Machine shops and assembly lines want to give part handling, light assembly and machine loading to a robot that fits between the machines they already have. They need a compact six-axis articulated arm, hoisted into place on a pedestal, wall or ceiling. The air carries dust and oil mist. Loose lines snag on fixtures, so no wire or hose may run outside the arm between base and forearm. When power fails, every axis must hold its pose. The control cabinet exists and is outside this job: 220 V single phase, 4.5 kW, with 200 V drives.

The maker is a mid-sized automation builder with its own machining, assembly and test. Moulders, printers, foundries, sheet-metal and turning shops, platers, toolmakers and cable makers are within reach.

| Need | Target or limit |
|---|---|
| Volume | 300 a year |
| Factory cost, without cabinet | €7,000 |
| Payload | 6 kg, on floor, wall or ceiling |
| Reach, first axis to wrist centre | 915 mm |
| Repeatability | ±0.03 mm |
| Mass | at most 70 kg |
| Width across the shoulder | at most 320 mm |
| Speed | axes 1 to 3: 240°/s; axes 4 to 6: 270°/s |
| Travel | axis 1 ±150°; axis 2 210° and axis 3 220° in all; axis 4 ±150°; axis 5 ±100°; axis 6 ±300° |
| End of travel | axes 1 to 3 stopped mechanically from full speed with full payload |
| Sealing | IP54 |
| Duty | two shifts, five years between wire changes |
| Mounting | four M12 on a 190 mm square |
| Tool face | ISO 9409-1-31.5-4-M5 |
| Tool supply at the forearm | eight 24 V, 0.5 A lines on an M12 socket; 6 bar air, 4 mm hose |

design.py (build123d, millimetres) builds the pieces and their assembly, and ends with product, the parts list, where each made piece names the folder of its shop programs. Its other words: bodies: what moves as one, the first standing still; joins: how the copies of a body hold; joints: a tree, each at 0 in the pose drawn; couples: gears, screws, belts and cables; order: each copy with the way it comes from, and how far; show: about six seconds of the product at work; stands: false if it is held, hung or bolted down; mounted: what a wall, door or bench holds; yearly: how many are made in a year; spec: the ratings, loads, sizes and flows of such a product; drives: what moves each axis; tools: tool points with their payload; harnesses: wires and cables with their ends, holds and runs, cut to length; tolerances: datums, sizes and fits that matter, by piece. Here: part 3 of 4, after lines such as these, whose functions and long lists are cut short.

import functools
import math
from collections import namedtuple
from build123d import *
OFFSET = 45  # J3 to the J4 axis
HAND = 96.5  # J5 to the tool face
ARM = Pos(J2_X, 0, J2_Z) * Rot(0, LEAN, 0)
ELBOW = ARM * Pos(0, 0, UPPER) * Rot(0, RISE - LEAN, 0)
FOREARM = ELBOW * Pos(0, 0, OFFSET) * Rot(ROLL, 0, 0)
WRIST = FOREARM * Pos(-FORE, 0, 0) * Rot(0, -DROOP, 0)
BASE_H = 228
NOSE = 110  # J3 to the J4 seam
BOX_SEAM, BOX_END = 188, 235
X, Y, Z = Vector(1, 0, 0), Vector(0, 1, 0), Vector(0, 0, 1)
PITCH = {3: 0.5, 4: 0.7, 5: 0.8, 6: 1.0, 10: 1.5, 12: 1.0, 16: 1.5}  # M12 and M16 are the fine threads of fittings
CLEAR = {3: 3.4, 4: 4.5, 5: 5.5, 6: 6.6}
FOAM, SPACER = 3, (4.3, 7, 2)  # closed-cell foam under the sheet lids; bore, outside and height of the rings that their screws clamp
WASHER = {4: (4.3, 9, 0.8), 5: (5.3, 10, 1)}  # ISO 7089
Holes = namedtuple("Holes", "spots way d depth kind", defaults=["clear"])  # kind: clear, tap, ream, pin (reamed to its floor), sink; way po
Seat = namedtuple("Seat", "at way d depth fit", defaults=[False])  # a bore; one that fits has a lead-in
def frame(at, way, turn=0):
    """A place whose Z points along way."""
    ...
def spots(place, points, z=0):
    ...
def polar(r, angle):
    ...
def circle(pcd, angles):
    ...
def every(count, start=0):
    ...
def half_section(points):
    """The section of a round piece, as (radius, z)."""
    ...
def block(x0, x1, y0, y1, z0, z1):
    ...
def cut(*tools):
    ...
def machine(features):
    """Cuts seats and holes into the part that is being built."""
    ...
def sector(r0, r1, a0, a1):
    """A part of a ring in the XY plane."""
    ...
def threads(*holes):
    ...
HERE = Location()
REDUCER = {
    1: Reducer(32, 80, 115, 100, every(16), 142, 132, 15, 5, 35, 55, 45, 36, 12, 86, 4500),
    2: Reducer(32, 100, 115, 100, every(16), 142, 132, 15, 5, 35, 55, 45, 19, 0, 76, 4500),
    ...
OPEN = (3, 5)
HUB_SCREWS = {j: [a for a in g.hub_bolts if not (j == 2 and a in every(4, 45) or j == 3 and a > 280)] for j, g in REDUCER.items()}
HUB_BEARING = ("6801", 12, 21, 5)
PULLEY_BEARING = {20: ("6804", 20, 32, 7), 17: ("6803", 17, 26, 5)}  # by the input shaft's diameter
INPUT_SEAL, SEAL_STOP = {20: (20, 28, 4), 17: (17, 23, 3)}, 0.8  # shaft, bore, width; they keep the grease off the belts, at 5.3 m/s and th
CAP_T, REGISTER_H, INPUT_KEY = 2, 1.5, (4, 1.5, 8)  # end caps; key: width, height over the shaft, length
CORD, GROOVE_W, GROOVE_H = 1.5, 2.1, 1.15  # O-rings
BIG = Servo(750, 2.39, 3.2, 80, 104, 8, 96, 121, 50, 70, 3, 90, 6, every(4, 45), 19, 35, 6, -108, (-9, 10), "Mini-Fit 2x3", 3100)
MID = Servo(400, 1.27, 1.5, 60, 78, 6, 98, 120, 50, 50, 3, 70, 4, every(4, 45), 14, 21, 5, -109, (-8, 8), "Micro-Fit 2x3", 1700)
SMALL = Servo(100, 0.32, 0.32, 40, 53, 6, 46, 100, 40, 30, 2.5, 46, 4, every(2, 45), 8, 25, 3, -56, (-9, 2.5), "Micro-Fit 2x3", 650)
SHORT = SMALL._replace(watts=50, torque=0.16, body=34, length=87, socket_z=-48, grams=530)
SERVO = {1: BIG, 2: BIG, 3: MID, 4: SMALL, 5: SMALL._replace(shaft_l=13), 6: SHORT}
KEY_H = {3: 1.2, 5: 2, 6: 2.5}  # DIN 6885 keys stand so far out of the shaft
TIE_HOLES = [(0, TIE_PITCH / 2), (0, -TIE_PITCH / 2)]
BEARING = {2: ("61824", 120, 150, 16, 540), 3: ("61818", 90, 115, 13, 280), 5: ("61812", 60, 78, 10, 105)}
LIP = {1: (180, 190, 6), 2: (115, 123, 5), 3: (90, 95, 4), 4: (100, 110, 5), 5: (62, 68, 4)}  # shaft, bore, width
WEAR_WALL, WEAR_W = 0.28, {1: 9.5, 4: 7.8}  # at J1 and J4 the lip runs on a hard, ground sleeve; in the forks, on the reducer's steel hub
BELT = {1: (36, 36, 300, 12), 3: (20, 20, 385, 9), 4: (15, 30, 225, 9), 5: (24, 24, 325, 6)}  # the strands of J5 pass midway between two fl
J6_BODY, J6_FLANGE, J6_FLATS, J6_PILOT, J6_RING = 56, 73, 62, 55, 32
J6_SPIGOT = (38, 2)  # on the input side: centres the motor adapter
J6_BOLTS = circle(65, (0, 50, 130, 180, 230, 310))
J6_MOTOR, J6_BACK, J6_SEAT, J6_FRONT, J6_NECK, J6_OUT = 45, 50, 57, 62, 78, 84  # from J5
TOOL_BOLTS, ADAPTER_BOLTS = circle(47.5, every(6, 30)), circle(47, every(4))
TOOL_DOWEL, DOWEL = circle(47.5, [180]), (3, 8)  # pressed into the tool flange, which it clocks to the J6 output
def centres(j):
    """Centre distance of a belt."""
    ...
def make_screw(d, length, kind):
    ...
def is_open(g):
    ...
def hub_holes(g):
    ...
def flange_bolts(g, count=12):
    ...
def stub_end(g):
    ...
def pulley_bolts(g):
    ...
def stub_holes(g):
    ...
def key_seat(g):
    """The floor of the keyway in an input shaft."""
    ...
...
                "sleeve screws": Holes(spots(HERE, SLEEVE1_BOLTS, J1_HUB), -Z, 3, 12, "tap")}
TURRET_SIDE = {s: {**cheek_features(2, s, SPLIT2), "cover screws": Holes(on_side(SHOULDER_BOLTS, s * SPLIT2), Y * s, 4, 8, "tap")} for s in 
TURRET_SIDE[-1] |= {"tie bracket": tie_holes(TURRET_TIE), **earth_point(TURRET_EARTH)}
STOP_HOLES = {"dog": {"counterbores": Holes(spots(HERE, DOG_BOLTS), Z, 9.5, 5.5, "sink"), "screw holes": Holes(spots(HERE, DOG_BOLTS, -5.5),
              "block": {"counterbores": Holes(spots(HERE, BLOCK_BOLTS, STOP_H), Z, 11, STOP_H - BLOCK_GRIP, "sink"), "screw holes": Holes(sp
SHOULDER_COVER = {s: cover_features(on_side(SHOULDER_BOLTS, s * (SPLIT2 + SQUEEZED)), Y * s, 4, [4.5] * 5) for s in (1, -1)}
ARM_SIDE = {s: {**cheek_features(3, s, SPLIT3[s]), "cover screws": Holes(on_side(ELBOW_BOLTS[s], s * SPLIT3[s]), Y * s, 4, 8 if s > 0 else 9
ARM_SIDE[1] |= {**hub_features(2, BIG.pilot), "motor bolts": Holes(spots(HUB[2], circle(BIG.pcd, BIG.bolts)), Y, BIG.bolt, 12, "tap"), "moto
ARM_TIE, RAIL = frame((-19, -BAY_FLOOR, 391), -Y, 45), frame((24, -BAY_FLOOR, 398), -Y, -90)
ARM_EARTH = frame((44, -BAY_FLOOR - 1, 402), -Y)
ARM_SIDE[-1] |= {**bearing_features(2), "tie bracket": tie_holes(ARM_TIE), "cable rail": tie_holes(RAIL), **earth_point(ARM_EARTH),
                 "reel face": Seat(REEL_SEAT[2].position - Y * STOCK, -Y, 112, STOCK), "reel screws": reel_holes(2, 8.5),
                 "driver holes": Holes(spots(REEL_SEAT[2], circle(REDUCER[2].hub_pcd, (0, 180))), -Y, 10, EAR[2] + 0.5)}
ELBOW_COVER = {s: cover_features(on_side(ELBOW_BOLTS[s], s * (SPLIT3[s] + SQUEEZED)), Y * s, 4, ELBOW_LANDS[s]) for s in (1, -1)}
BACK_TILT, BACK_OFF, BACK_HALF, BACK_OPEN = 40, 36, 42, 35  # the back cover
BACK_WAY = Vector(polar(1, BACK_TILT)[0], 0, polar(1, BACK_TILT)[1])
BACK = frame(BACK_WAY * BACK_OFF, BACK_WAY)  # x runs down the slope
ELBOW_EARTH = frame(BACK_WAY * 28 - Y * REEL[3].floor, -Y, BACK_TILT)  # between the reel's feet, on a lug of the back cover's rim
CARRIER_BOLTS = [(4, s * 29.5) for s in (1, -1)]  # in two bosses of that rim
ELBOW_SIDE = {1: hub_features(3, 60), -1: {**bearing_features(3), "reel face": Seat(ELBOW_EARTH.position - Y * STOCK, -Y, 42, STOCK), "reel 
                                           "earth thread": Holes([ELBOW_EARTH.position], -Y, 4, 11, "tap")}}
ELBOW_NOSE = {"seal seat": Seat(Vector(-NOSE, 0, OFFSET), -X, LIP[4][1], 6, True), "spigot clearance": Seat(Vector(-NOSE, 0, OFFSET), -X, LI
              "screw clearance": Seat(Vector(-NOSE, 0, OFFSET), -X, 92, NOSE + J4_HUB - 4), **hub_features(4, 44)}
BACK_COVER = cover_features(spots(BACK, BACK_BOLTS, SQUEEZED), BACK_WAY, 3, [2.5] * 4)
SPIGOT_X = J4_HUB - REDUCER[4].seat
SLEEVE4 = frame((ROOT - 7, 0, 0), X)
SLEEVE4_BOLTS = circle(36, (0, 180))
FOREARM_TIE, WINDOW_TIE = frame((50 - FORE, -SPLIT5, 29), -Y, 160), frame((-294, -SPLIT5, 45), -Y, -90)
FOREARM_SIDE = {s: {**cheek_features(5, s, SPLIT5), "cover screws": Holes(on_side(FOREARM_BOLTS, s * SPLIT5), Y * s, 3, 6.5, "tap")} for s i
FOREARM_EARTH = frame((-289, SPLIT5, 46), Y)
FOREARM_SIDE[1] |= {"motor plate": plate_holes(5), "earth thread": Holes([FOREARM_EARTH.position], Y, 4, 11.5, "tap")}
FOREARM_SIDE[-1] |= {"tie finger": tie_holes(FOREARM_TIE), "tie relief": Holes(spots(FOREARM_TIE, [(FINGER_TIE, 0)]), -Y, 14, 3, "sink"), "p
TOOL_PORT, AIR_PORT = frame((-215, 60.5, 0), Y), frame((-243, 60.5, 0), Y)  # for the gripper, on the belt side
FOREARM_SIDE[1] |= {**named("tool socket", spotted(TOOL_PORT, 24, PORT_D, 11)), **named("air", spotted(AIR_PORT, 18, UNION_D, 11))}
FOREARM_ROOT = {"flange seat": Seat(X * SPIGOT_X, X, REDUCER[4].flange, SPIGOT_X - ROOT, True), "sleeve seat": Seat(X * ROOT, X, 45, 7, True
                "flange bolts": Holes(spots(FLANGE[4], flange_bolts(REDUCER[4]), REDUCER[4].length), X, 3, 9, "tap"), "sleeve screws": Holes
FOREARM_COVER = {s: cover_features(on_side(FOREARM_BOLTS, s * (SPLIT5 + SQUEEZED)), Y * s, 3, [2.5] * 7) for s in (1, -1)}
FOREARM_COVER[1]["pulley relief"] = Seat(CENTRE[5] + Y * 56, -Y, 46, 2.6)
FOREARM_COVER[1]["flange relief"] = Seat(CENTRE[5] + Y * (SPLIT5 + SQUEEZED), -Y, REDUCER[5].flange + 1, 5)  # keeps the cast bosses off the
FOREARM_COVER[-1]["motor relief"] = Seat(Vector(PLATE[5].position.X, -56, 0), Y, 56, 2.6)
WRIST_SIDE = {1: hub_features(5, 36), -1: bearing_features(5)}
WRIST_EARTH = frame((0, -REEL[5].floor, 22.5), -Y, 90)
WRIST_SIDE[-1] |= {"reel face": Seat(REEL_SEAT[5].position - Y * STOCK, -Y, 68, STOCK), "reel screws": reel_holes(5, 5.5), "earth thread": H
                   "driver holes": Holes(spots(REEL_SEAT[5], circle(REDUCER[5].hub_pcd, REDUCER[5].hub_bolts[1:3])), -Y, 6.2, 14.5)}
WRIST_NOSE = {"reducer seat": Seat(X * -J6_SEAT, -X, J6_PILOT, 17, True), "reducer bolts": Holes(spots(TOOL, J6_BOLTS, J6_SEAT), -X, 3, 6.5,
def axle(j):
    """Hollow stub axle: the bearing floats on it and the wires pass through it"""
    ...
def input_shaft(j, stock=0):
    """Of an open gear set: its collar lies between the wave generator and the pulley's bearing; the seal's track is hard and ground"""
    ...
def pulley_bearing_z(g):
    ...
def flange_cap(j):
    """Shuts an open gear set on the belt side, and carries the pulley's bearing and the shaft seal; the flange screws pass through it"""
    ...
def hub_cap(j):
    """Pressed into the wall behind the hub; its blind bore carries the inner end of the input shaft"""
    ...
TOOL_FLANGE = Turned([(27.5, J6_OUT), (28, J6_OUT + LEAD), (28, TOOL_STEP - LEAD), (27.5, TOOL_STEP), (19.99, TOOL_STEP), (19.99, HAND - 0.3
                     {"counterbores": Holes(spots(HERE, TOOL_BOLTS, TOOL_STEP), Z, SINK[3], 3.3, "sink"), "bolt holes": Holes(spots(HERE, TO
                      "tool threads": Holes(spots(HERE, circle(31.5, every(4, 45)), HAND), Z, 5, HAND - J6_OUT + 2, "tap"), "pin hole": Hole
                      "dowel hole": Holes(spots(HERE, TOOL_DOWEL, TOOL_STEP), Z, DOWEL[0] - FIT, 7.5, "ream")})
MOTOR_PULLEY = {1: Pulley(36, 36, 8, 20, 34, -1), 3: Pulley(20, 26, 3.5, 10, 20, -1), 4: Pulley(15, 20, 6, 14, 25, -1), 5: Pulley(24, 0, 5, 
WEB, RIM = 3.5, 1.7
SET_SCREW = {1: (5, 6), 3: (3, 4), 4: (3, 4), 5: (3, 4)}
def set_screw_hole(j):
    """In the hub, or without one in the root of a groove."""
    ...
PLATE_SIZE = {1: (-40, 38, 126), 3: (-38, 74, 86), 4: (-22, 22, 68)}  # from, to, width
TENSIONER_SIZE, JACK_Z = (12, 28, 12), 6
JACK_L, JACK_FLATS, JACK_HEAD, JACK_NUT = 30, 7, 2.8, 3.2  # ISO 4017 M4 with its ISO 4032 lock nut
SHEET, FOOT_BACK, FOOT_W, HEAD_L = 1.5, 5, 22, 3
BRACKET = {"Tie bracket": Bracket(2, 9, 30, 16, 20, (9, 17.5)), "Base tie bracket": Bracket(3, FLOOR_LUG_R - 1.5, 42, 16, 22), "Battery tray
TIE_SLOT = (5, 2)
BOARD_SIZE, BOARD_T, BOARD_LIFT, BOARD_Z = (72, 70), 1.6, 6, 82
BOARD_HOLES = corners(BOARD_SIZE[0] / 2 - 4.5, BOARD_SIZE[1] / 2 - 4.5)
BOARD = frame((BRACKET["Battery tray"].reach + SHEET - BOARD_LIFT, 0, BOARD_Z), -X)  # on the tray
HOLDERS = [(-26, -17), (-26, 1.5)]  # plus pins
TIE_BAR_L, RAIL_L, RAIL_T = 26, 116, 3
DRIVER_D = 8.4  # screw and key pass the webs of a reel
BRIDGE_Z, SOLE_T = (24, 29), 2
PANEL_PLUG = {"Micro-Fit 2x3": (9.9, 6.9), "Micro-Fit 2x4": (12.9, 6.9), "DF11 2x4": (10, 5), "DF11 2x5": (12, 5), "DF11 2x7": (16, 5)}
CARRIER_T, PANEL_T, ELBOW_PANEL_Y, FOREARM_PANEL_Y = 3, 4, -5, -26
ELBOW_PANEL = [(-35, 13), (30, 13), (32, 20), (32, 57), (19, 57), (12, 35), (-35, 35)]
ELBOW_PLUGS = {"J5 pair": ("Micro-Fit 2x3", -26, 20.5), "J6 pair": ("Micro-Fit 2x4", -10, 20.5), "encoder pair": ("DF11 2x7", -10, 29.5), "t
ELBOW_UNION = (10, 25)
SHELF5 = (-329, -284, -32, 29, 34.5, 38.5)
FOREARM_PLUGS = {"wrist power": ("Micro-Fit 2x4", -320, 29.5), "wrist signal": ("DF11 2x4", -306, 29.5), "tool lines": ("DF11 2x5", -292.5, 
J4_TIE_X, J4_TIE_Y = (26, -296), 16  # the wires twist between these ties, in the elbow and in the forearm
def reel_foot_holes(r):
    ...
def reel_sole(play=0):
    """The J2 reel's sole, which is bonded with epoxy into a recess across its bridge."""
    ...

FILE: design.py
def make_reel(j):
    r, earth = REEL[j], {3: ELBOW_EARTH, 5: WRIST_EARTH}.get(j)
    inner, top = r.drum - r.wall, r.top - r.floor
    with BuildPart() as part:
        low = 0 if earth else BRIDGE_Z[1]
        revolve(half_section([(inner, low), (r.drum, low), (r.drum, top), (inner, top)]), Axis.Z)
        for arc, high in (([r.tie + r.sense * a for a in REEL_GAP], top), *((arch, r.start - r.floor) for arch in r.arches)):
            extrude(sector(inner - 1, r.drum + 1, *arc), high, dir=Z, mode=Mode.SUBTRACT)
        for y in (*r.webs, r.top):
            revolve(half_section([(inner, y - r.floor), (r.flange, y - r.floor), (r.flange, y - r.floor + REEL_WEB), (inner, y - r.floor + REEL_WEB)]), Axis.Z)
        chamfer(part.edges().filter_by(GeomType.CIRCLE).group_by(SortBy.RADIUS)[-1], 0.4)
        if earth:  # two feet, and between them a way for the earth lug
            with BuildSketch():
                for x, y in r.bolts:
                    SlotCenterPoint((0.85 * x, 0.85 * y), (x, y), 2.2 * r.bolt)
                Circle(inner + 0.5, mode=Mode.SUBTRACT)
            extrude(amount=r.foot)
            cut(block(-12, 0, -5, 5, -1, 7).moved(REEL_SEAT[j].inverse() * earth))
            machine([reel_foot_holes(r)])
        else:
            add(reel_sole())
        machine([Holes(spots(HERE, r.bolts + ([(earth.position.X, earth.position.Z)] if earth else []), top + REEL_WEB), Z, DRIVER_D, r.top + REEL_WEB - r.webs[0] + 0.1, "sink")])
        for web, lane in zip(r.webs, LANES[j]):  # two slots for each tie
            for y in (web + REEL_WEB + 1, 2 * lane - web - REEL_WEB - 1):
                cut(block(inner - 1, r.drum + 1, -1.5, 1.5, y - r.floor - 0.7, y - r.floor + 0.7).rotate(Axis.Z, r.tie))
    return part.part


def window(plug):
    wide, high = PANEL_PLUG[plug]
    return Rectangle(wide + 0.6, high + 0.6, mode=Mode.SUBTRACT)


def make_elbow_carrier():
    """A beam across the back opening, and a panel with the plugs, the air union and the ties on the J4 axis."""
    with BuildPart() as part:
        with BuildSketch(Plane(BACK)):
            with Locations((CARRIER_BOLTS[0][0], 0)):
                RectangleRounded(10, 2 * BACK_OPEN - 1, 3)
            with Locations(CARRIER_BOLTS):
                Circle(CLEAR[3] / 2, mode=Mode.SUBTRACT)
        extrude(amount=CARRIER_T)
        add(block(0, 8, -23, 23, -6, 0).moved(BACK))
        with BuildSketch(Plane.XZ.offset(-ELBOW_PANEL_Y)):
            Polygon(*ELBOW_PANEL, align=None)
            for plug, x, z in ELBOW_PLUGS.values():
                with Locations((x, z)):
                    window(plug)
            with Locations(ELBOW_UNION):
                Circle(UNION_D / 2 + 0.25, mode=Mode.SUBTRACT)
            with Locations([(J4_TIE_X[0], OFFSET + z) for z in (-8, 0, 9)]):
                SlotOverall(*TIE_SLOT, mode=Mode.SUBTRACT)
        extrude(amount=PANEL_T / 2, both=True)
        (x0, z0), (x1, _) = ELBOW_PANEL[:2]
        add(block(x0, x1, ELBOW_PANEL_Y - 8, ELBOW_PANEL_Y + 8, z0, z0 + 2))
    return part.part


def make_forearm_carrier():
    """A shelf over the J5 motor, with a panel for the plugs and the ties that end the twist of J4."""
    x0, x1, y0, y1, z0, z1 = SHELF5
    with BuildPart() as part:
        with BuildSketch(Plane(WINDOW_TIE)):
            with Locations((2.75, 0)):
                Rectangle(15.5, 20)
            with Locations(TIE_HOLES):
                Circle(CLEAR[3] / 2, mode=Mode.SUBTRACT)
        extrude(amount=CARRIER_T)
        with BuildSketch(Plane.XY.offset(z0)):
            Polygon((x1, -SPLIT5), (x1, y1), (x1 - 24, y1), (x0, 0), (x0, y0), (x1 - 20, -SPLIT5), align=None)
            with Locations([(J4_TIE_X[1], J4_TIE_Y + y) for y in (-9, 0, 9)]):
                SlotOverall(*TIE_SLOT, mode=Mode.SUBTRACT)
        extrude(amount=z1 - z0)
        with BuildSketch(Plane.XZ.offset(-FOREARM_PANEL_Y)):
            Polygon((x0, z0 - 11), (x1, z0 - 11), (x1, z0), (x0, z0), align=None)
            for plug, x, z in FOREARM_PLUGS.values():
                with Locations((x, z)):
                    window(plug)
        extrude(amount=PANEL_T / 2, both=True)
    return part.part


def make_battery_board():
    with BuildPart() as part:
        with BuildSketch():
            Rectangle(*BOARD_SIZE)
            with Locations(BOARD_HOLES):
                Circle(1.6, mode=Mode.SUBTRACT)
            with Locations(HOLDERS), Locations((2.75, 6), (49.23, -6)):  # pegs of the AA holders
                Circle(1.32, mode=Mode.SUBTRACT)
        extrude(amount=BOARD_T)
    return part.part


# ---------------------------------------------------------------- places in the product
LINK = {"base": HERE, "turret": HERE, "upper arm": ARM, "elbow": ELBOW, "forearm": FOREARM, "wrist": WRIST, "flange": WRIST}
CHAIN = list(LINK)
MOTOR_LINK = {1: "base", 2: "upper arm", 3: "upper arm", 4: "elbow", 5: "forearm", 6: "wrist"}
HUB_LINK = {1: "turret", 2: "upper arm", 3: "elbow", 4: "elbow", 5: "wrist"}
FLANGE_LINK = {1: "base", 2: "turret", 3: "upper arm", 4: "forearm", 5: "forearm"}
FLIP = Rot(180, 0, 0)
AT_REDUCER = {j: LINK[HUB_LINK[j]] * HUB[j] for j in HUB}
AT_MOTOR = {j: LINK[MOTOR_LINK[j]] * MOTOR[j] for j in MOTOR}
AT_PLATE = {j: LINK[MOTOR_LINK[j]] * PLATE[j] for j in PLATE}
AT_PULLEY = {j: AT_REDUCER[j] * Pos(0, 0, stub_end(REDUCER[j])) * (FLIP if REDUCER[j].stub < 0 else HERE) for j in BELT}
AT_BELT = {j: AT_PLATE[j] * Pos(centres(j), 0, (MOTOR_PULLEY[j].start + MOTOR_PULLEY[j].end) / 2) * Rot(0, 0, 180) for j in BELT}
AT_AXLE = {j: OUTER[j] * AXLE[j] for j in AXLE}
AT_BEARING = {j: INNER[j] * frame(-Y * SIDE[j], Y) for j in AXLE}
AT_LIP = {1: Pos(0, 0, BASE_H - 8), 4: ELBOW * frame((1 - NOSE, 0, OFFSET), X), **{j: OUTER[j] * frame(CENTRE[j] + Y * (FORK[j] + 1.5), Y) for j in AXLE}}
AT_WEAR = {1: Pos(0, 0, SKIRT_Z + 1), 4: FOREARM * frame(X * (SPIGOT_X - 1), -X)}
AT_BUMPER = [(FLANGE_LINK[j], OUTER[j] * place) for j in BUMPERS for place in BUMPERS[j]]
AT_SHOE = Pos(0, 0, DECK[1])
AT_PAD = [AT_SHOE * Pos(0, 0, STOP_H / 2) * Rot(a, b, 0) for a in (0, 180) for b in (0, 180)]
AT_PULLEY_BEARING = {j: AT_REDUCER[j] * Pos(0, 0, pulley_bearing_z(REDUCER[j])) for j in OPEN}
AT_HUB_BEARING = [AT_REDUCER[j] * Pos(0, 0, CAP_T - HUB_BEARING[3]) for j in OPEN]
AT_INPUT_SEAL = {j: AT_REDUCER[j] * Pos(0, 0, REDUCER[j].length + CAP_T - SEAL_STOP) * FLIP for j in OPEN}
AT_REEL = {j: INNER[j] * REEL_SEAT[j] for j in REEL}
AT_UNION = [AIR_INLET, FOREARM * AIR_PORT, ELBOW * frame((ELBOW_UNION[0], ELBOW_PANEL_Y - PANEL_T / 2, ELBOW_UNION[1]), -Y)]
AT_TOOL = WRIST * TOOL
AT_INLET = [frame((BOX_END, 0, z), X, 30) for z in INLET_Z]
AT_BOARD = TRAY * BOARD
AT_TIE = {"base": BASE_TIE, "turret": TURRET_TIE, "upper arm": ARM * ARM_TIE, "rail": ARM * RAIL, "forearm": FOREARM * WINDOW_TIE, "finger": FOREARM * FOREARM_TIE}
TIE_T = {"base": BRACKET["Base tie bracket"].t, "turret": BRACKET["Tie bracket"].t, "upper arm": BRACKET["Tie bracket"].t, "rail": RAIL_T, "forearm": CARRIER_T, "finger": SHEET}
AT_EARTH = [LINK[on] * place for on, place in zip(CHAIN, (BASE_EARTH, TURRET_EARTH, ARM_EARTH, ELBOW_EARTH, FOREARM_EARTH, WRIST_EARTH))]
AT_JACK = [frame((centres(1) - PLATE_SIZE[1][1] - JACK_L, place.position.Y, SHELF_Z - JACK_Z), -X, 30) for place in TENSIONERS]
AT_JACK_NUT = [frame(place.position - Vector(TENSIONER_SIZE[0] / 2, 0, JACK_Z), -X, 30) for place in TENSIONERS]
BOTTOM = frame(Z * BOTTOM_SINK, -Z)
LIDS = {"bottom": ("base", BOTTOM, BOTTOM_BOLTS, BOTTOM_T), "hatch": ("turret", HATCH, HATCH_BOLTS, HATCH_T)}
ON_SPACERS, FOAM_FREE = Pos(0, 0, SPACER[2]), Pos(0, 0, (SPACER[2] - FOAM) / 2)
# Every screw but the earth screws goes in with medium thread lock, which also seals the tapped holes that run through.
# The flanges of reducers, end caps and axles go on with liquid gasket; bearings, hub caps and wear sleeves are pressed in with retaining compound.
SCREWS, SETS, WASHERS = {}, {}, {d: [] for d in WASHER}
Fixing = namedtuple("Fixing", "body copies way")


def up(place):
    return place.z_axis.direction

def fix(name, on, d, length, place, points, z=0, kind="ISO4762"):
    """Enters a set of screws whose heads bear at z."""
    places = SCREWS.setdefault((d, length, kind), [])
    places += [place * Pos(x, y, z) for x, y in points]
    SETS.setdefault(name, Fixing(on, [], up(place))).copies.extend(f"{screw_name(d, length, kind)}-{k + 1}" for k in range(len(places) - len(points), len(places)))


def screw_name(d, length, kind):
    return {"ISO4762": "Cap screw", "ISO7380": "Button screw", "ISO4026": "Set screw"}[kind] + f" M{d}x{length}"


def fix_cover(name, on, features, d):
    sinks, holes = features["counterbores"], features["screw holes"]
    for top, mouth in zip(sinks.spots, holes.spots):
        land = round((top - mouth).length - sinks.depth, 1)
        fix(name, on, d, {2.5: 8, 3: 10, 4.5: 12}.get(land, 20), LINK[on] * frame(top - sinks.way * sinks.depth, sinks.way), [(0, 0)])


for j, g in REDUCER.items():
    heads = Pos(0, 0, g.length + CAP_T * (j in OPEN)) if j in FORK else Pos(0, 0, g.seat) * FLIP
    fix(f"J{j} flange", FLANGE_LINK[j], g.bolt, {1: 30, 2: 30, 3: 20, 4: 20, 5: 12}[j], LINK[FLANGE_LINK[j]] * FLANGE[j] * heads, flange_bolts(g))
    fix(f"J{j} hub", HUB_LINK[j], g.bolt, {1: 20, 2: 20, 3: 16, 4: 12, 5: 10}[j], AT_REDUCER[j] * FLIP, circle(g.hub_pcd, [-a for a in HUB_SCREWS[j]]), HUB_WALL[j])
for j in AXLE:
    fix(f"J{j} axle", FLANGE_LINK[j], REDUCER[j].bolt, {2: 16, 3: 12, 5: 8}[j], AT_AXLE[j], flange_bolts(REDUCER[j], 6), AXLE_FLANGE[j])
for j, m in SERVO.items():
    fix(f"J{j} motor", MOTOR_LINK[j], m.bolt, 16 if m is BIG else 10, AT_MOTOR[j] * FLIP, circle(m.pcd, [-a for a in m.bolts]), m.flange)
for j in BELT:
    d, face = SLOT_BOLT[j], AT_PLATE[j] * (FLIP if j in (1, 4) else Pos(0, 0, PLATE_T[j]))
    SETS[f"J{j} washers"] = Fixing(MOTOR_LINK[j], [f"Washer M{d}-{len(WASHERS[d]) + k + 1}" for k in range(len(SLOTS[j]))], up(face))
    WASHERS[d] += [face * Pos(x, y) for x, y in SLOTS[j]]
    fix(f"J{j} plate", MOTOR_LINK[j], d, {1: 16, 3: 10}.get(j, 12), face, SLOTS[j], WASHER[d][2])
    fix(f"J{j} pulley", f"J{j} input", 3, 8, AT_PULLEY[j], pulley_bolts(REDUCER[j]), WEB, "ISO7380" if j == 5 else "ISO4762")
    fix(f"J{j} set screw", f"J{j} rotor", *SET_SCREW[j], AT_MOTOR[j] * frame(Z * set_screw_hole(j).spots[0].Z, X), [(0, 0)], SERVO[j].shaft / 2 + KEY_H[SERVO[j].key] + SET_SCREW[j][1], "ISO4026")
for name, place in AT_TIE.items():
    fix(f"{name} tie", {"finger": "forearm", "rail": "upper arm"}.get(name, name), 3, 6 if TIE_T[name] < 2 else 8, place, TIE_HOLES, TIE_T[name], "ISO7380")
for j, r in REEL.items():
    fix(f"J{j} reel", HUB_LINK[j], r.bolt, {2: 12, 3: 10, 5: 6}[j], AT_REEL[j], r.bolts, r.foot, "ISO4762" if j == 2 else "ISO7380")
fix("elbow carrier", "elbow", 3, 8, ELBOW * BACK, CARRIER_BOLTS, CARRIER_T, "ISO7380")
for place in TENSIONERS:
    fix("tensioner", "base", 4, 20, place, TENSIONER_BOLTS, TENSIONER_SIZE[2])
for k, (on, place) in enumerate(AT_BUMPER):
    fix(f"bumper {k + 1}", on, 4, 10, place, BUMPER_BOLTS, BUMPER_BACK, "ISO7380")
fix("stop block", "base", 6, 16, STOP_BLOCK, BLOCK_BOLTS, BLOCK_GRIP)
fix("dog", "turret", 5, 16, DOG, DOG_BOLTS, -STOP_HOLES["dog"]["counterbores"].depth)
fix("J1 sleeve", "turret", 3, 10, HERE, SLEEVE1_BOLTS, TURRET_DECK + 4)
fix("J4 sleeve", "forearm", 3, 8, FOREARM * SLEEVE4, SLEEVE4_BOLTS, 3)
fix("J6 adapter", "wrist", 3, 10, AT_TOOL * FLIP, ADAPTER_BOLTS, -J6_MOTOR)
fix("J6 flange", "wrist", 3, 10, AT_TOOL, J6_BOLTS, J6_FRONT)
fix("tool flange", "flange", 3, 8, AT_TOOL, TOOL_BOLTS, TOOL_FLANGE.holes["bolt holes"].spots[0].Z)
fix("tray", "base", 3, 6, TRAY, TIE_HOLES, SHEET, "ISO7380")
fix("board", "base", 3, 6, AT_BOARD, BOARD_HOLES, BOARD_T, "ISO7380")
for name, (on, seat, bolts, thickness) in LIDS.items():
    fix(name, on, 4, 10, seat * ON_SPACERS, bolts, thickness, "ISO7380")
# cover: its link, its features, its screw
COVERS = {"Rear cap": ("base", CAP_FEATURES, 4), "Shoulder drive cover": ("turret", SHOULDER_COVER[1], 4), "Shoulder cable cover": ("turret", SHOULDER_COVER[-1], 4),
          "Elbow belt cover": ("upper arm", ELBOW_COVER[1], 4), "Elbow cable cover": ("upper arm", ELBOW_COVER[-1], 4), "Elbow back cover": ("elbow", BACK_COVER, 3),
          "Forearm belt cover": ("forearm", FOREARM_COVER[1], 3), "Forearm cable cover": ("forearm", FOREARM_COVER[-1], 3)}
for name, cover in COVERS.items():
    fix_cover(name, *cover)


def screws(d, length, kind="ISO4762"):
    screw = make_screw(d, length, kind)
    return [place * screw for place in SCREWS[d, length, kind]]


# ---------------------------------------------------------------- parts list
SILVER, BLUE = "#c6c8cc paint", "#27488c paint"
PIECES, BODIES = {}, {name: [] for name in CHAIN}


def enter(name, bodies, **about):
    PIECES[name] = about
    for k, on in enumerate([bodies] if isinstance(bodies, str) else bodies):
        BODIES.setdefault(on, []).append(f"{name}-{k + 1}")


def input_bearing(sizes):
    """C3, as the press fits take up a normal clearance."""
    return {"bought": "deep groove ball bearing {} C3, {} x {} x {}".format(*sizes), "finish": "steel", "material": "bearing steel 100Cr6"}


def made(name, bodies, material, finish, **more):
    enter(name, bodies, folder=name.lower().replace(" ", "_"), material=material, finish=finish, **more)


# The foundry delivers the six links heat-treated, A356-T6; the treatment has no step of its own
for name, on in (("Base", "base"), ("Turret", "turret"), ("Upper arm", "upper arm"), ("Elbow housing", "elbow"), ("Forearm", "forearm"), ("Wrist housing", "wrist")):
    made(name, on, "aluminium A356", BLUE if on == "turret" else SILVER)
for name, (on, _, _) in COVERS.items():
    made(name, on, "aluminium A356", SILVER)
    made(f"{name} gasket", on, "rubber NBR", "dark grey rubber")
for name, on, finish in (("Bottom plate", "base", "zinc steel"), ("Turret hatch", "turret", BLUE)):
    made(name, on, "mild steel S235", finish)
    made(f"{name} gasket", on, "foam", "dark grey rubber")  # closed-cell NBR foam
for name in ("Belt side strip", "Cable side strip"):
    made(name, "upper arm", "ABS", "#27488c plastic")
made("Tool flange", "flange", "steel C45", "blackened steel")
made("J6 motor adapter", "wrist", "aluminium 6061-T6", "aluminium")
made("Tension block", ["base"] * 2, "aluminium 6061-T6", "aluminium")
made("J1 stop dog", "turret", "alloy steel 42CrMo4", "blackened steel")
made("J1 stop shoe", "base", "alloy steel 42CrMo4", "blackened steel")
made("J1 stop block", "base", "aluminium 6061-T6", "aluminium")
made("J1 stop pad", ["base"] * len(AT_PAD), "TPU", "black rubber")  # 95 Shore A
for name, on in (*((f"J{j} cable reel", HUB_LINK[j]) for j in REEL), ("J2 reel bridge", "upper arm"), ("Elbow plug carrier", "elbow"), ("Forearm plug carrier", "forearm")):
    made(name, on, "PA12", "white plastic")
for j in OPEN:
    made(f"J{j} input shaft", f"J{j} input", "steel C45", "blackened steel")
    made(f"J{j} flange cap", FLANGE_LINK[j], "steel C45", "blackened steel")
    made(f"J{j} hub cap", HUB_LINK[j], "aluminium 6061-T6", "aluminium")
    enter(f"J{j} input seal", FLANGE_LINK[j], bought="radial lip seal {} x {} x {}, NBR".format(*INPUT_SEAL[REDUCER[j].shaft]), finish="black rubber", material="rubber NBR", grams=2)
    for ring, on in (("inner", f"J{j} input"), ("outer", FLANGE_LINK[j])):
        enter(f"J{j} pulley bearing {ring} ring", on, **input_bearing(PULLEY_BEARING[REDUCER[j].shaft]))
enter("Hub bearing inner ring", [f"J{j} input" for j in OPEN], **input_bearing(HUB_BEARING))
enter("Hub bearing outer ring", [HUB_LINK[j] for j in OPEN], **input_bearing(HUB_BEARING))
enter("Key", [f"J{j} input" for j in OPEN], bought="parallel key DIN 6885 A {0} x {0} x {2}".format(*INPUT_KEY), finish="steel", material="steel C45", grams=1)
enter("Flange dowel", "flange", bought="ISO2338 {}x{}".format(*DOWEL))
for name, on in (("J1 cable sleeve", "turret"), ("J4 cable sleeve", "forearm")):
    made(name, on, "acetal (POM)", "white plastic")
for name, on in (("J1 motor plate", "base"), ("J3 motor plate", "upper arm"), ("Small motor plate", ["elbow", "forearm"])):
    made(name, on, "mild steel S235", "blackened steel")
for j in BELT:
    made(f"J{j} motor pulley", f"J{j} rotor", "aluminium 6061-T6", "anodised aluminium")
    made(f"J{j} input pulley", f"J{j} input", "aluminium 6061-T6", "anodised aluminium")
for name, on in (("Base tie bracket", "base"), ("Tie bracket", ["turret", "upper arm"]), ("Tie bar", "forearm"), ("Cable rail", "upper arm"), ("Battery tray", "base")):
    made(name, on, "steel DC01", "zinc steel")
made("Battery board", "base", "FR4", "green")


def reducer_name(g):
    if is_open(g):
        return f"strain wave reducer, {'flat ' * (g.length < 20)}hat type, size {g.size}, ratio {g.ratio}, open unit with crossed roller bearing and keyed wave generator"
    shaft = "keyed input bore" if not g.stub else "hollow input shaft" if g.bore else "input shaft"
    return f"strain wave reducer, hat type, size {g.size}, ratio {g.ratio}, sealed unit with crossed roller bearing and {shaft}"


for j, g in REDUCER.items():
    enter(f"J{j} circular spline", HUB_LINK[j], bought=reducer_name(g), finish="steel", material="alloy steel 42CrMo4", grams=round(0.5 * g.grams), threads=threads(hub_holes(g)))
    enter(f"J{j} flexspline", FLANGE_LINK[j], bought=reducer_name(g), finish="blackened steel", material="alloy steel 42CrMo4", grams=round(0.3 * g.grams))
    enter(f"J{j} wave generator", f"J{j} input" if g.stub else f"J{j} rotor", bought=reducer_name(g), finish="steel", material="alloy steel 42CrMo4", grams=round(0.2 * g.grams), threads=threads(stub_holes(g)) * (j in (1, 4)))
    enter(f"J{j} O-ring", HUB_LINK[j], bought=f"ORING {g.ring}x{CORD}")
    enter(f"J{j} lip seal", CHAIN[j - 1], bought="radial lip seal {} x {} x {}, NBR".format(*LIP[j]), finish="black rubber", material="rubber NBR", grams=round(LIP[j][0] / 8))
enter("J6 O-ring", "wrist", bought=f"ORING {J6_RING}x{CORD}")
J6_NAME = "strain wave reducer, cup type, size 14, ratio 50, sealed unit with crossed roller bearing"
enter("J6 circular spline", "wrist", bought=J6_NAME, finish="blackened steel", material="alloy steel 42CrMo4", grams=300, threads=threads(J6_BACK_HOLES))
enter("J6 flexspline", "flange", bought=J6_NAME, finish="steel", material="alloy steel 42CrMo4", grams=170, threads=threads(J6_OUT_HOLES))
enter("J6 wave generator", "J6 rotor", bought=J6_NAME, finish="steel", material="alloy steel 42CrMo4", grams=50)
STATOR, ROTOR = {}, {}
for m in (BIG, MID, SMALL, SHORT):
    axes = [j for j in SERVO if SERVO[j].watts == m.watts]
    shortened = {MID.watts: f", reaches 5100 rpm, shaft shortened to {MID.shaft_l}", SMALL.watts: f", reaches 5100 rpm, at J5 with the shaft shortened to {SERVO[5].shaft_l}"}.get(m.watts, "")
    sold = f"AC servo motor {m.watts} W, {m.torque} N m, 200 V, {m.size} frame, {m.length} long at most, with multi-turn absolute encoder and power-off brake {m.brake} N m{shortened}"
    enter(f"Servo {m.watts} W", [MOTOR_LINK[j] for j in axes], bought=sold, finish="black paint", grams=round(0.8 * m.grams))
    STATOR |= {j: f"Servo {m.watts} W-{k + 1}" for k, j in enumerate(axes)}
    for name, alike in ((f"Servo {m.watts} W rotor", [j for j in axes if SERVO[j] is m]), (f"Servo {m.watts} W short rotor", [j for j in axes if SERVO[j] is not m])):
        if alike:
            enter(name, [f"J{j} rotor" for j in alike], bought=sold, finish="steel", grams=round(0.2 * m.grams))
            ROTOR |= {j: f"{name}-{k + 1}" for k, j in enumerate(alike)}
for j, (number, bore, outside, width, grams) in BEARING.items():
    made(f"J{j} axle", FLANGE_LINK[j], "steel C45", "blackened steel")
    for ring, on in (("inner", FLANGE_LINK[j]), ("outer", HUB_LINK[j])):
        enter(f"J{j} bearing {ring} ring", on, bought=f"deep groove ball bearing {number}-2RS C3, {bore} x {outside} x {width}", finish="steel", material="bearing steel 100Cr6", grams=grams / 2)
for j, (_, _, length, width) in BELT.items():
    enter(f"J{j} belt", MOTOR_LINK[j], bought=f"toothed belt HTD {length}-5M-{width}, 5 mm pitch", finish="black rubber", material="rubber CR", grams=round(length * width / 250))
for j, colour, pad, back in ((2, "#27488c", 48, 28), (3, "#a0a2a6", 21, 18)):
    sold = "bumper {1} x {0} x {2}, urethane {3} Shore A bonded to a steel back".format(*BUMPER[j], SHORE)
    enter(f"J{j} bumper", [FLANGE_LINK[j]] * 2, bought=sold, finish=f"{colour} plastic", material="TPU", grams=pad)
    enter(f"J{j} bumper back", [FLANGE_LINK[j]] * 2, bought=sold, finish=f"{colour} paint", material="mild steel S235", grams=back)
for j, wide in WEAR_W.items():
    enter(f"J{j} wear sleeve", CHAIN[j], bought=f"thin-wall shaft wear sleeve {LIP[j][0]} x {wide}, hard and plunge ground", finish="steel", material="stainless steel 304", grams=round(LIP[j][0] * wide / 145))
enter("Jack screw", ["base"] * 2, bought=f"ISO4017 M4x{JACK_L}")
enter("Jack nut", ["base"] * 2, bought="ISO4032 M4")
enter("Spacer", [on for on, _, bolts, _ in LIDS.values() for _ in bolts], bought="spacer ring {} x {} x {}".format(*SPACER), finish="zinc steel", material="free-cutting steel 11SMnPb30", grams=0.4)
enter("Earth screw", CHAIN[:6], bought="ISO4762 M4x8")
enter("Earth lock washer", CHAIN[:6], bought="serrated lock washer DIN 6798 A4.3", finish="zinc steel", material="spring steel", grams=0.1)
enter("Standoff", ["base"] * 4, bought=f"STANDOFF M3x{BOARD_LIFT}")


def inlet_thread(male, z0, z1):
    return {"male": male, "d": INLET_D, "pitch": 1.5, "from": [0, 0, z0], "to": [0, 0, z1]}


for name, poles in (("Power", "37 poles (13 contacts of 2 mm for 20 A, 24 of 1 mm for 7 A)"), ("Signal", "41 poles for 5 A")):  # unlike inserts, so that the two plugs can't be swapped
    enter(f"{name} socket", "base", bought=f"circular jam-nut panel connector M{INLET_D}, {poles}, 250 V, IP67", finish="black plastic", material="PA6", grams=40, threads=[inlet_thread(True, -INLET_WALL, 15)])
    enter(f"{name} plug", "base", bought=f"circular cable plug M{INLET_D}, {poles}, with cable nut", finish="black plastic", material="PA6", grams=85, threads=[inlet_thread(False, 5, 15)])
enter("Locknut", ["base"] * 2, bought=f"connector locknut M{INLET_D}x1.5", finish="black plastic", material="PA6-GF30", grams=2, threads=[inlet_thread(False, 0, INLET_NUT[1])])
enter("Tool socket", "forearm", bought="M12 panel socket, 8 poles, A-coded, 30 V 2 A, front mounting M16x1.5 with O-ring", finish="steel", material="brass C360", grams=18,
      threads=[{"male": True, "d": PORT_D, "pitch": PITCH[PORT_D], "from": [0, 0, 0], "to": [0, 0, -8]}])
enter("Air union", ["base", "forearm", "elbow"], bought=f"push-in bulkhead union for {HOSE_D} mm hose, M12x1 with sealing ring, 10 bar", finish="steel", material="brass C360", grams=12,
      threads=[{"male": True, "d": UNION_D, "pitch": PITCH[UNION_D], "from": [0, 0, 0], "to": [0, 0, -10]}])
enter("Union nut", "elbow", bought="bulkhead nut M12x1", finish="steel", material="brass C360", grams=1.5, threads=threads(Holes([Z * UNION_NUT[1]], Z, UNION_D, UNION_NUT[1], "tap")))
enter("Socket O-ring", ["base"] * 2, bought=f"ORING {INLET_RING}x{CORD}")
for d in WASHER:
    PIECES[f"Washer M{d}"] = {"bought": f"ISO7089 M{d}"}
for size in SCREWS:
    PIECES[screw_name(*size)] = {"bought": f"{size[2]} M{size[0]}x{size[1]}"}
for fixing in SETS.values():
    BODIES[fixing.body] += fixing.copies
PLATE_COPY = {1: "J1 motor plate-1", 3: "J3 motor plate-1", 4: "Small motor plate-1", 5: "Small motor plate-2"}


# ---------------------------------------------------------------- fits
def seat_bands(*sides):
    """Seats are H7, those of lip seals H8; a bearing seat is drawn at the middle of its band."""
    seats = [(name, f) for side in sides for name, f in side.items() if isinstance(f, Seat) and f.fit]
    bands = {"bearing seat": "JS7", "seal seat": "H8", "sleeve seat": "H9"}
    return {"general": "ISO 2768-mK", "features": [{"at": list(f.at - f.way * f.depth / 2), "d": f.d, "size": bands.get(name, "H7")} for name, f in seats]}


TOLERANCES = {"Base": seat_bands(BASE_TOP), "Turret": seat_bands(TURRET_UNDER, *TURRET_SIDE.values()), "Upper arm": seat_bands(*ARM_SIDE.values()),
              "Elbow housing": seat_bands(ELBOW_NOSE, *ELBOW_SIDE.values()), "Forearm": seat_bands(FOREARM_ROOT, *FOREARM_SIDE.values()), "Wrist housing": seat_bands(WRIST_NOSE, *WRIST_SIDE.values())}
for name, j, at in (("Turret", 1, Z * (SKIRT_Z + 5)), ("Forearm", 4, X * (SPIGOT_X - 5))):  # the wear sleeves are then 0.04 to 0.08 tight
    TOLERANCES[name]["features"].append({"at": list(at), "d": LIP[j][0], "size": "h7"})
for j in AXLE:
    (journal, low), (flange, high) = axle(j).outside[1], axle(j).outside[-2]
    TOLERANCES[f"J{j} axle"] = {"general": "ISO 2768-mK", "features": [{"at": [journal, 0, low + 1], "size": "h6"}, {"at": [flange, 0, high - 1], "size": "js6"}]}
for j in OPEN:
    for name, piece, faces in (("input shaft", input_shaft(j), (("outside", 1, "js6"), ("outside", 5, "js5"))), ("flange cap", flange_cap(j), (("outside", 3, "js6"), ("inside", 1, "JS6"), ("inside", 4, "H8"))),
                               ("hub cap", hub_cap(j), (("outside", 1, "js6"), ("inside", 4, "JS6")))):
        TOLERANCES[f"J{j} {name}"] = {"general": "ISO 2768-mK", "features": [{"at": [r, 0, z + 0.5], "size": size} for side, n, size in faces for r, z in [getattr(piece, side)[n]]]}
TOLERANCES["Tool flange"] = {"general": "ISO 2768-mK", "features": [{"at": [19.99, 0, HAND - 1], "size": "h8"}, {"at": [10, 0, HAND - 3], "size": "H7"}, {"at": [31.5 / 2, 0, HAND - 3], "d": 5, "size": "H7"}]}
TOLERANCES["J6 motor adapter"] = {"general": "ISO 2768-mK", "features": [{"at": [d / 2, 0, z], "size": "H7"} for d, z in ((SMALL.pilot, J6_MOTOR + 1.5), (J6_SPIGOT[0], J6_BACK - 1.5))]}


# ---------------------------------------------------------------- motion
def hinge(name, on, moves, place, **more):
    return {"name": name, "type": "hinge", "on": on, "moves": moves, "at": list(place.position), "axis": list(up(place)), **more}


AXIS = {**AT_REDUCER, 1: AT_REDUCER[1] * FLIP, 4: AT_REDUCER[4] * FLIP, 6: AT_TOOL * Pos(0, 0, J6_NECK)}
RATIO = {**{j: g.ratio for j, g in REDUCER.items()}, 6: 50}
# No rating passes the reducer's, or what the motor gives through the gearing at 70 to 75 %.
RATING = {1: (138, 350, 337.5), 2: (178, 400, 270), 3: (76, 160, 375), 4: (22, 35, 300), 5: (15, 29, 375), 6: (5.4, 15, 468)}  # N m rated and peak, degrees a second
JOINTS = [hinge(f"J{j}", CHAIN[j - 1], CHAIN[j], AXIS[j], range=list(RANGE[j])) for j in SERVO]
JOINTS += [hinge(f"J{j} rotor", MOTOR_LINK[j], f"J{j} rotor", AT_MOTOR[j]) for j in SERVO]
JOINTS += [hinge(f"J{j} input", MOTOR_LINK[j], f"J{j} input", AXIS[j]) for j in BELT]
# With the flexspline held, the input turns ratio + 1 times, the same way; with the circular spline held, ratio times, the other way.
INPUT_TURNS = {1: RATIO[1] + 1, 2: RATIO[2], 3: RATIO[3] + 1, 4: -RATIO[4], 5: RATIO[5] + 1, 6: -RATIO[6]}
COUPLES = [{"follows": f"J{j} input" if j in BELT else f"J{j} rotor", "drive": f"J{j}", "ratio": INPUT_TURNS[j], "unit": True,
            "between": [f"J{j} wave generator-1", f"J{j} flexspline-1" if j in (2, 4, 6) else f"J{j} circular spline-1"]} for j in SERVO]
COUPLES += [{"follows": f"J{j} rotor", "drive": f"J{j} input", "between": [f"J{j} motor pulley-1", f"J{j} input pulley-1"], "belt": f"J{j} belt-1"} for j in BELT]


# ---------------------------------------------------------------- order of assembly
def put(way, travel, *names):
    return {"put": [n if n[0] == "@" or n.rpartition("-")[2].isdigit() else f"{n}-1" for n in names], "from": list(way), "travel": travel}


def drive_in(name):
    return {"put": SETS[name].copies, "from": list(SETS[name].way), "travel": {"J1 flange": 32, "J2 flange": 32, "J4 hub": 130}.get(name, 22)}


def group(name, first, *steps):
    return {"group": name, "steps": [{"put": first}, *steps]}


def reducer_unit(j, with_pulley=False):
    pulley = pulley_on(j) if with_pulley else []
    return group(f"J{j} reducer", [f"J{j} {part}-1" for part in ("circular spline", "flexspline", "wave generator")], put(-up(AT_REDUCER.get(j, AT_TOOL)), 20, f"J{j} O-ring"), *pulley)


def motor_unit(j):
    way = up(AT_MOTOR[j])
    pulley, plate = [put(way, 40, f"J{j} motor pulley"), drive_in(f"J{j} set screw")], [put(way, 45, PLATE_COPY[j]), drive_in(f"J{j} motor")]
    return group(f"J{j} motor", [STATOR[j], ROTOR[j]], *(plate + pulley if j == 5 else pulley + plate))


def tie_on(name, copy, travel=12):
    return [put(up(AT_TIE[name]), travel, copy), drive_in(f"{name} tie")]


def clamp_plate(j):
    return [drive_in(f"J{j} washers"), drive_in(f"J{j} plate")]


def rings(name, j):
    return [f"Hub bearing {ring} ring-{OPEN.index(j) + 1}" if name == "Hub" else f"J{j} pulley bearing {ring} ring-1" for ring in ("inner", "outer")]


def fork_joint(j, inner, way, *inside):
    """The inner link drops into the fork; the reducer enters from the far side, the axle from the near side."""
    far, hub_end, shaft = up(AT_REDUCER[j]), [], []
    if j in OPEN:
        hub_end = [put(far, 30, f"J{j} hub cap"), put(far, 30, *rings("Hub", j))]
        shaft = [group(f"J{j} input", [f"J{j} input shaft-1"], put(up(AT_REDUCER[j] * key_seat(REDUCER[j])), 15, f"Key-{OPEN.index(j) + 1}"), put(far, 30, *rings("Pulley", j)),
                       group(f"J{j} flange cap", [f"J{j} flange cap-1"], put(-far, 20, f"J{j} input seal")), put(far, 30, f"@J{j} flange cap")), put(far, 60, f"@J{j} input")]
    return [group(inner, [f"{inner}-1"], put(-far, 30, f"J{j} bearing inner ring", f"J{j} bearing outer ring"), *hub_end), put(way, 220, f"@{inner}"),
            put(far, 60, f"J{j} lip seal"), reducer_unit(j), put(far, 80, f"@J{j} reducer"), *shaft, drive_in(f"J{j} flange"), drive_in(f"J{j} hub"), *inside, put(-far, 80, f"J{j} axle"), drive_in(f"J{j} axle")]


def bumpers_on(j):
    return [step for n in (1, 2) for k in [2 * j + n - 4] for step in (put(SETS[f"bumper {k}"].way, 30, f"J{j} bumper-{n}", f"J{j} bumper back-{n}"), drive_in(f"bumper {k}"))]


def earth_on(link):
    k = CHAIN.index(link)
    return [put(up(AT_EARTH[k]), 70, f"{name}-{k + 1}") for name in ("Earth lock washer", "Earth screw")]


def reel_on(j):
    """The wires are tied to it in the hand."""
    bridge = [put(-up(AT_REEL[j]), 20, "J2 reel bridge")] * (j == 2)
    return [group(f"J{j} cable reel", [f"J{j} cable reel-1"], *bridge), put(up(AT_REEL[j]), 100, f"@J{j} cable reel"), drive_in(f"J{j} reel")]


def into_track(copy, place, *moves):
    """Down into the empty reducer well, and outward under the lip."""
    return {"put": [copy], "path": [*(along(place, x, y, 0) for x, y in moves), [0, 0, 80]]}


def pulley_on(j):
    return [put(up(AT_PULLEY[j]), 20, f"J{j} input pulley"), drive_in(f"J{j} pulley")]


def belt_drive(j):
    """The belt goes on slack; the motor is then drawn back in its slots and clamped."""
    return [put(up(AT_PULLEY[j]), 20, f"J{j} belt"), *pulley_on(j), *clamp_plate(j)]


def close(name, screws=None):
    way = SETS[screws or name].way
    spacers = [put(way, 20, *(c for c in BODIES[LIDS[screws][0]] if c.startswith("Spacer")))] if screws else []
    return [*spacers, *(put(way, 260 if screws == "hatch" else 45, piece) for piece in (f"{name} gasket", name)), drive_in(screws or name)]


def along(place, x, y, z):
    return list((place * Pos(x, y, z)).position - place.position)


# Service: cells and board behind the rear cap; J1 motor and belt behind the bottom plate, with the robot lifted off its mount; J2 motor through its axle, behind the reel;
# J3 to J5 motors and belts behind their covers; the J6 unit out of the wrist's nose; the wrist lead, its reel and its earth screw through the J5 axle.
# The J4 belt passes over the four forearm plugs and the hose, which are pulled from the carrier behind the elbow's back cover; the forearm comes off in the same way.
# The J1 belt passes over the two sockets, which unscrew from the rear cap.
AHEAD = up(AT_REDUCER[4])
ORDER = [
    {"put": ["Base-1"]}, *(into_track(f"J1 stop pad-{k + 1}", place, (0, -22), (-16, 0)) for k, place in enumerate(AT_PAD)),
    into_track("J1 stop shoe-1", AT_SHOE, (-30, 0)), into_track("J1 stop block-1", STOP_BLOCK, (-30, 0)), drive_in("stop block"),
    reducer_unit(1, True), put(Z, 100, "@J1 reducer"), drive_in("J1 flange"), put(Z, 30, "J1 lip seal"),
    group("Turret", ["Turret-1"], put(-Z, 30, "J1 wear sleeve"), put(-Z, 30, "J1 stop dog"), drive_in("dog")), put(Z, 60, "@Turret"), drive_in("J1 hub"), put(Z, 380, "J1 cable sleeve"), drive_in("J1 sleeve"),
    {"put": ["J1 belt-1"], "path": [[0, 0, -22], [-30, 0, 0], [0, 0, -160]]},
    motor_unit(1), {"put": ["@J1 motor"], "path": [[0, 0, -16], [-14, 0, 0], [0, 0, -6], [-10, 0, 0], [0, 0, -170]]}, *clamp_plate(1),
    *(step for k in (1, 2) for step in (group(f"Tensioner {k}", [f"Tension block-{k}"], put(-X, 10, f"Jack nut-{k}"), put(-X, 35, f"Jack screw-{k}")), put(-Z, 150, f"@Tensioner {k}"))),
    drive_in("tensioner"), *tie_on("base", "Base tie bracket", 150), *tie_on("turret", "Tie bracket-1", 45),
    # The power and signal harnesses are threaded through J1 and out of the cheek here; the hatch is then shut from above, before the arm covers it.
    *earth_on("base"), *earth_on("turret"), *close("Turret hatch", "hatch"), *bumpers_on(2),
    *fork_joint(2, "Upper arm", up(ARM), put(-Y, 230, STATOR[2], ROTOR[2]), drive_in("J2 motor")), *reel_on(2),
    {"put": ["Cable rail-1"], "path": [along(ARM, 0, -4.5, 0), along(ARM, 0, 0, 84), along(ARM, 0, -40, 0)]}, drive_in("rail tie"),
    *bumpers_on(3), *fork_joint(3, "Elbow housing", up(ARM)), *tie_on("upper arm", "Tie bracket-2", 45), *earth_on("upper arm"), *earth_on("elbow"), *reel_on(3),
    reducer_unit(6), group("J6 unit", [STATOR[6], ROTOR[6]], put(up(AT_TOOL), 35, "J6 motor adapter"), drive_in("J6 motor"), put(up(AT_TOOL), 35, "@J6 reducer"), drive_in("J6 adapter")),
    group("Tool flange", ["Tool flange-1"], put(-up(AT_TOOL), 15, "Flange dowel")),

    group("Forearm", ["Forearm-1"], put(-AHEAD, 20, "J4 wear sleeve"), *fork_joint(5, "Wrist housing", AHEAD, put(up(AT_TOOL), 130, "@J6 unit"), drive_in("J6 flange")),
          put(up(AT_TOOL), 15, "@Tool flange"), drive_in("tool flange"), put(up(AT_MOTOR[5]), 30, "Tool socket", "Air union-2"),
          *tie_on("forearm", "Forearm plug carrier", 90), *tie_on("finger", "Tie bar"), motor_unit(5), put(up(AT_MOTOR[5]), 130, "@J5 motor"), *belt_drive(5),
          *earth_on("wrist"), *reel_on(5), put(-AHEAD, 45, "J4 cable sleeve"), drive_in("J4 sleeve"), reducer_unit(4), put(-AHEAD, 70, "@J4 reducer"), drive_in("J4 flange")),
    put(AHEAD, 20, "J4 lip seal"), put(AHEAD, 80, "@Forearm"), drive_in("J4 hub"), *pulley_on(4), {"put": ["J4 belt-1"], "path": [along(ELBOW, 30, 0, 0), along(ELBOW, *(BACK_WAY * 150))]},
    motor_unit(4), {"put": ["@J4 motor"], "path": [along(ELBOW, 0, 0, 14), along(ELBOW, 11, 0, 0), along(ELBOW, *(BACK_WAY * 150))]}, *clamp_plate(4),
    group("Elbow plug carrier", ["Elbow plug carrier-1"], put(-Y, 25, "Air union-3"), put(Y, 20, "Union nut")), put(SETS["elbow carrier"].way, 100, "@Elbow plug carrier"), drive_in("elbow carrier"), *earth_on("forearm"),
    motor_unit(3), put(Y, 210, "@J3 motor"), *belt_drive(3),
    group("Rear cap", ["Rear cap-1"], put(-X, 50, "Socket O-ring-1", "Socket O-ring-2"), put(-X, 70, "Power socket", "Signal socket"), put(X, 30, "Locknut-1", "Locknut-2"), put(X, 30, "Air union-1"),
          group("Battery tray", ["Battery tray-1"], put(Y, 15, *(f"Standoff-{k + 1}" for k in range(4)))), put(-X, 50, "@Battery tray"), drive_in("tray"), put(-Y, 20, "Battery board"), drive_in("board")),
    put(X, 20, "Rear cap gasket"), put(X, 100, "@Rear cap"), drive_in("Rear cap"), *close("Bottom plate", "bottom"),
    *(step for name in list(COVERS)[1:] for step in close(name)), put(X, 30, "Power plug", "Signal plug"),
    put(Y, 60, "Belt side strip"), put(-Y, 60, "Cable side strip"),
]


# ---------------------------------------------------------------- wiring
# The cabinet (220 V single phase, 4.5 kW) holds the six drives, the 24 V supply and the two-channel stop circuit, which cuts the drives and drops the brakes.
# Rails: motor phases 200 V from the drives, 4.4 A (J1, J2), 2.5 A (J3), 1.1 A (J4, J5), 0.7 A (J6), at most three times that for seconds, which warms a wire by 3 K a second; brakes 24 V, 0.4 A each;
#        encoders 5 V from the drives, 0.1 A each; encoder back-up 3.6 V from the battery board, 30 uA each; eight tool lines, 24 V 0.5 A each; tool air, 6 bar.
# An earth wire joins the earth screws of all six links, and each motor has its own PE besides. Every wire is insulated for 600 V.
# Power, lower socket: U, V, W and PE of J1 to J3 and the frame earth on the 20 A contacts; the brakes and the three small motors on the 7 A contacts.
# Signal, upper socket: supply and screened, twisted RS-485 pair of each encoder, with a pin for each screen; the tool lines. It takes the back-up from the board, and the air hose, along.
# Power and signal are separate harnesses with their own ties, and part at plug pairs in the elbow and in the forearm. The phases of J4 to J6, which lie close to signals in the forearm and the wrist, run in earthed screens all the way.
# Along the hollow axes of J1 and J4 the wires lie loose and greased, so that each twists by itself. At J2, J3 and J5 they lie in braid as flat coils on the reels, and bend without twisting.
PHASE_AMPS, PHASE_WIRE = {750: 4.4, 400: 2.5, 100: 1.1, 50: 0.7}, {750: "AWG20", 400: "AWG22"}
SCREENED = {100: (0.25, 2.8), 50: (0.14, 2.5)}  # cables of the small motors: mm2, diameter
CONTACT_AMPS = {750: 13, 400: 8.5}  # Mini-Fit Plus and Micro-Fit 3.0 contacts of the large motors
CONTACTS = [[p for pcd, count in rows for p in circle(pcd, every(count))] for rows in (((23, 13), (15.5, 15), (8.5, 8), (0, 1)), ((21, 20), (14, 14), (7, 6), (0, 1)))]
FREE = {
    "Power": {"inlet": 365, "m1": 128, "turret": 420, "shoulder": 470, "m2": 117, "guide": 128, "rail": 271, "m3": 254, "bay": 126, "elbow": 525, "drum": 60, "m4": 52, "J5 pair": 61, "J6 pair": 57,
              "base earth": 84, "turret earth": 46, "upper arm earth": 68, "elbow earth": 38},
    "Signal": {"cap": 326, "m1": 142, "turret": 430, "shoulder": 488, "m2": 125, "guide": 139, "rail": 275, "m3": 250, "bay": 119, "elbow": 550, "drum": 81, "m4": 40, "encoder pair": 65, "tool pair": 69,
               "air out": 56, "inlet": 70, "air in": 66, "board": 320},
    "Forearm power": {"J5 pair": 121, "J6 pair": 108, "forearm": 330, "m5": 150, "wrist power": 53, "forearm earth": 63},
    "Forearm signal": {"encoder pair": 111, "tool pair": 126, "forearm": 331, "m5": 142, "wrist signal": 43, "tool lines": 43},
    "Forearm hose": {"port": 345},
    "Wrist": {"power": 72, "signal": 90, "reel": 322, "drum": 47, "motor": 54, "encoder": 62, "wrist earth": 46},
    "Tool lead": {"socket": 145},
}
TOOL_COLOURS = ("white", "brown", "green", "yellow", "grey", "pink", "blue", "red")  # IEC 61076-2-101, pins 1 to 8
THREADED = {"fitted_in_place": True}  # the contacts pass the J4 sleeve bare; only a change of this harness draws them back
# A lane is one bundle wide, so a coil winds up turn upon turn; its free length allows for that at the end of the travel
COIL = {2: (520, (47, 49), (8.7, 9.8)), 3: (650, (46, 48.5), (7.1, 8.5)), 5: (610, (27.5,), (5.8,))}  # degrees, outer radii, bundles across


def after(screws):
    return {"after": SETS[screws].copies[-1]}


def lead(link, *points):
    return [list((link * Pos(*p)).position) for p in points]


def tie(copy, link, at, way):
    """Under each tie the bundle is wrapped in cloth tape, which keeps it off the steel and is not drawn"""
    return {"tie": copy, "at": lead(link, at)[0], "along": along(link, *way)}


def on_reel(j, *rows):
    """Points about a reel, as (degrees past its tie, radius, distance from the middle of the fork)."""
    return lead(INNER[j], *((x, -y, z) for angle, r, y in rows for x, z in [polar(r, REEL[j].tie + REEL[j].sense * angle)]))


def wound_r(j, k):
    return REEL[j].drum + COIL[j][2][k] / 2


def reel_tie(j, k):
    place = AT_REEL[j] * Rot(0, 0, REEL[j].tie)
    return tie(f"J{j} cable reel-1", place, (wound_r(j, k), 0, LANES[j][k] - REEL[j].floor), Y) | {"after": f"J{j} cable reel-1"}


def coil(j, k, steps=40):
    sweep, outer = COIL[j][0], COIL[j][1][k]
    return on_reel(j, *((sweep * (n / steps - 1), outer - (outer - wound_r(j, k)) * (n / steps) ** 3, LANES[j][k]) for n in range(steps)))


def motor_end(j, k):
    m = SERVO[j]
    plug, y = servo_sockets(m)[k]
    rating = {"amps": CONTACT_AMPS[m.watts]} if k == 0 and m.watts in CONTACT_AMPS else {}
    return {"on": STATOR[j], "by": plug, "at": lead(AT_MOTOR[j], (m.cap / 2, y, m.socket_z))[0], "out": along(AT_MOTOR[j], 1, 0, 0), "row": along(AT_MOTOR[j], 0, 1, 0), **rating}


def lug(link, *out):
    """A ring lug for 1.5 to 2.5 mm2, crimped on the earth wire that comes and the one that goes on; the last holds one wire, and is for 0.5 to 1 mm2."""
    k = CHAIN.index(link)
    return {"on": f"Earth screw-{k + 1}", "by": "ring M4", "mm2": 1 if link == CHAIN[-1] else 2.5, "at": lead(AT_EARTH[k], (0, 0, WASHER_T))[0], "out": along(LINK[link], *out), "row": list(up(AT_EARTH[k])), "after": f"Earth screw-{k + 1}"}


def panel_plug(name, side, mate=None):
    """One half of a plug pair in a carrier's window; side: where along Y its wires leave."""
    plugs, link, y, copy = (ELBOW_PLUGS, ELBOW, ELBOW_PANEL_Y, "Elbow") if name in ELBOW_PLUGS else (FOREARM_PLUGS, FOREARM, FOREARM_PANEL_Y, "Forearm")
    plug, x, z = plugs[name]
    return {"on": f"{copy} plug carrier-1", "by": plug, "at": lead(link, (x, y, z))[0], "out": along(link, 0, side, 0), "row": along(link, *X), **after("elbow carrier"), **({"mates": f"{mate}.{name}"} if mate else {})}


def hose_end(k, outer=False):
    return {"on": f"Air union-{k + 1}", "by": "fitting", "at": lead(AT_UNION[k], (0, 0, UNION_OUT if outer else -UNION_IN))[0], "out": along(AT_UNION[k], 0, 0, 1 if outer else -1)}


def harness(name, laid, ends, holds, ways, covers={}):
    """Each way runs from a hold over its points to the next; its free length and its cover go by the name of the latter."""
    runs = [{"via": [a, FREE[name][b], *points, b]} | ({"cover": covers[b]} if b in covers else {}) for a, *points, b in ways]
    return {"name": name, **laid, "ends": ends, "holds": holds, "runs": runs, "wires": [], "cables": []}
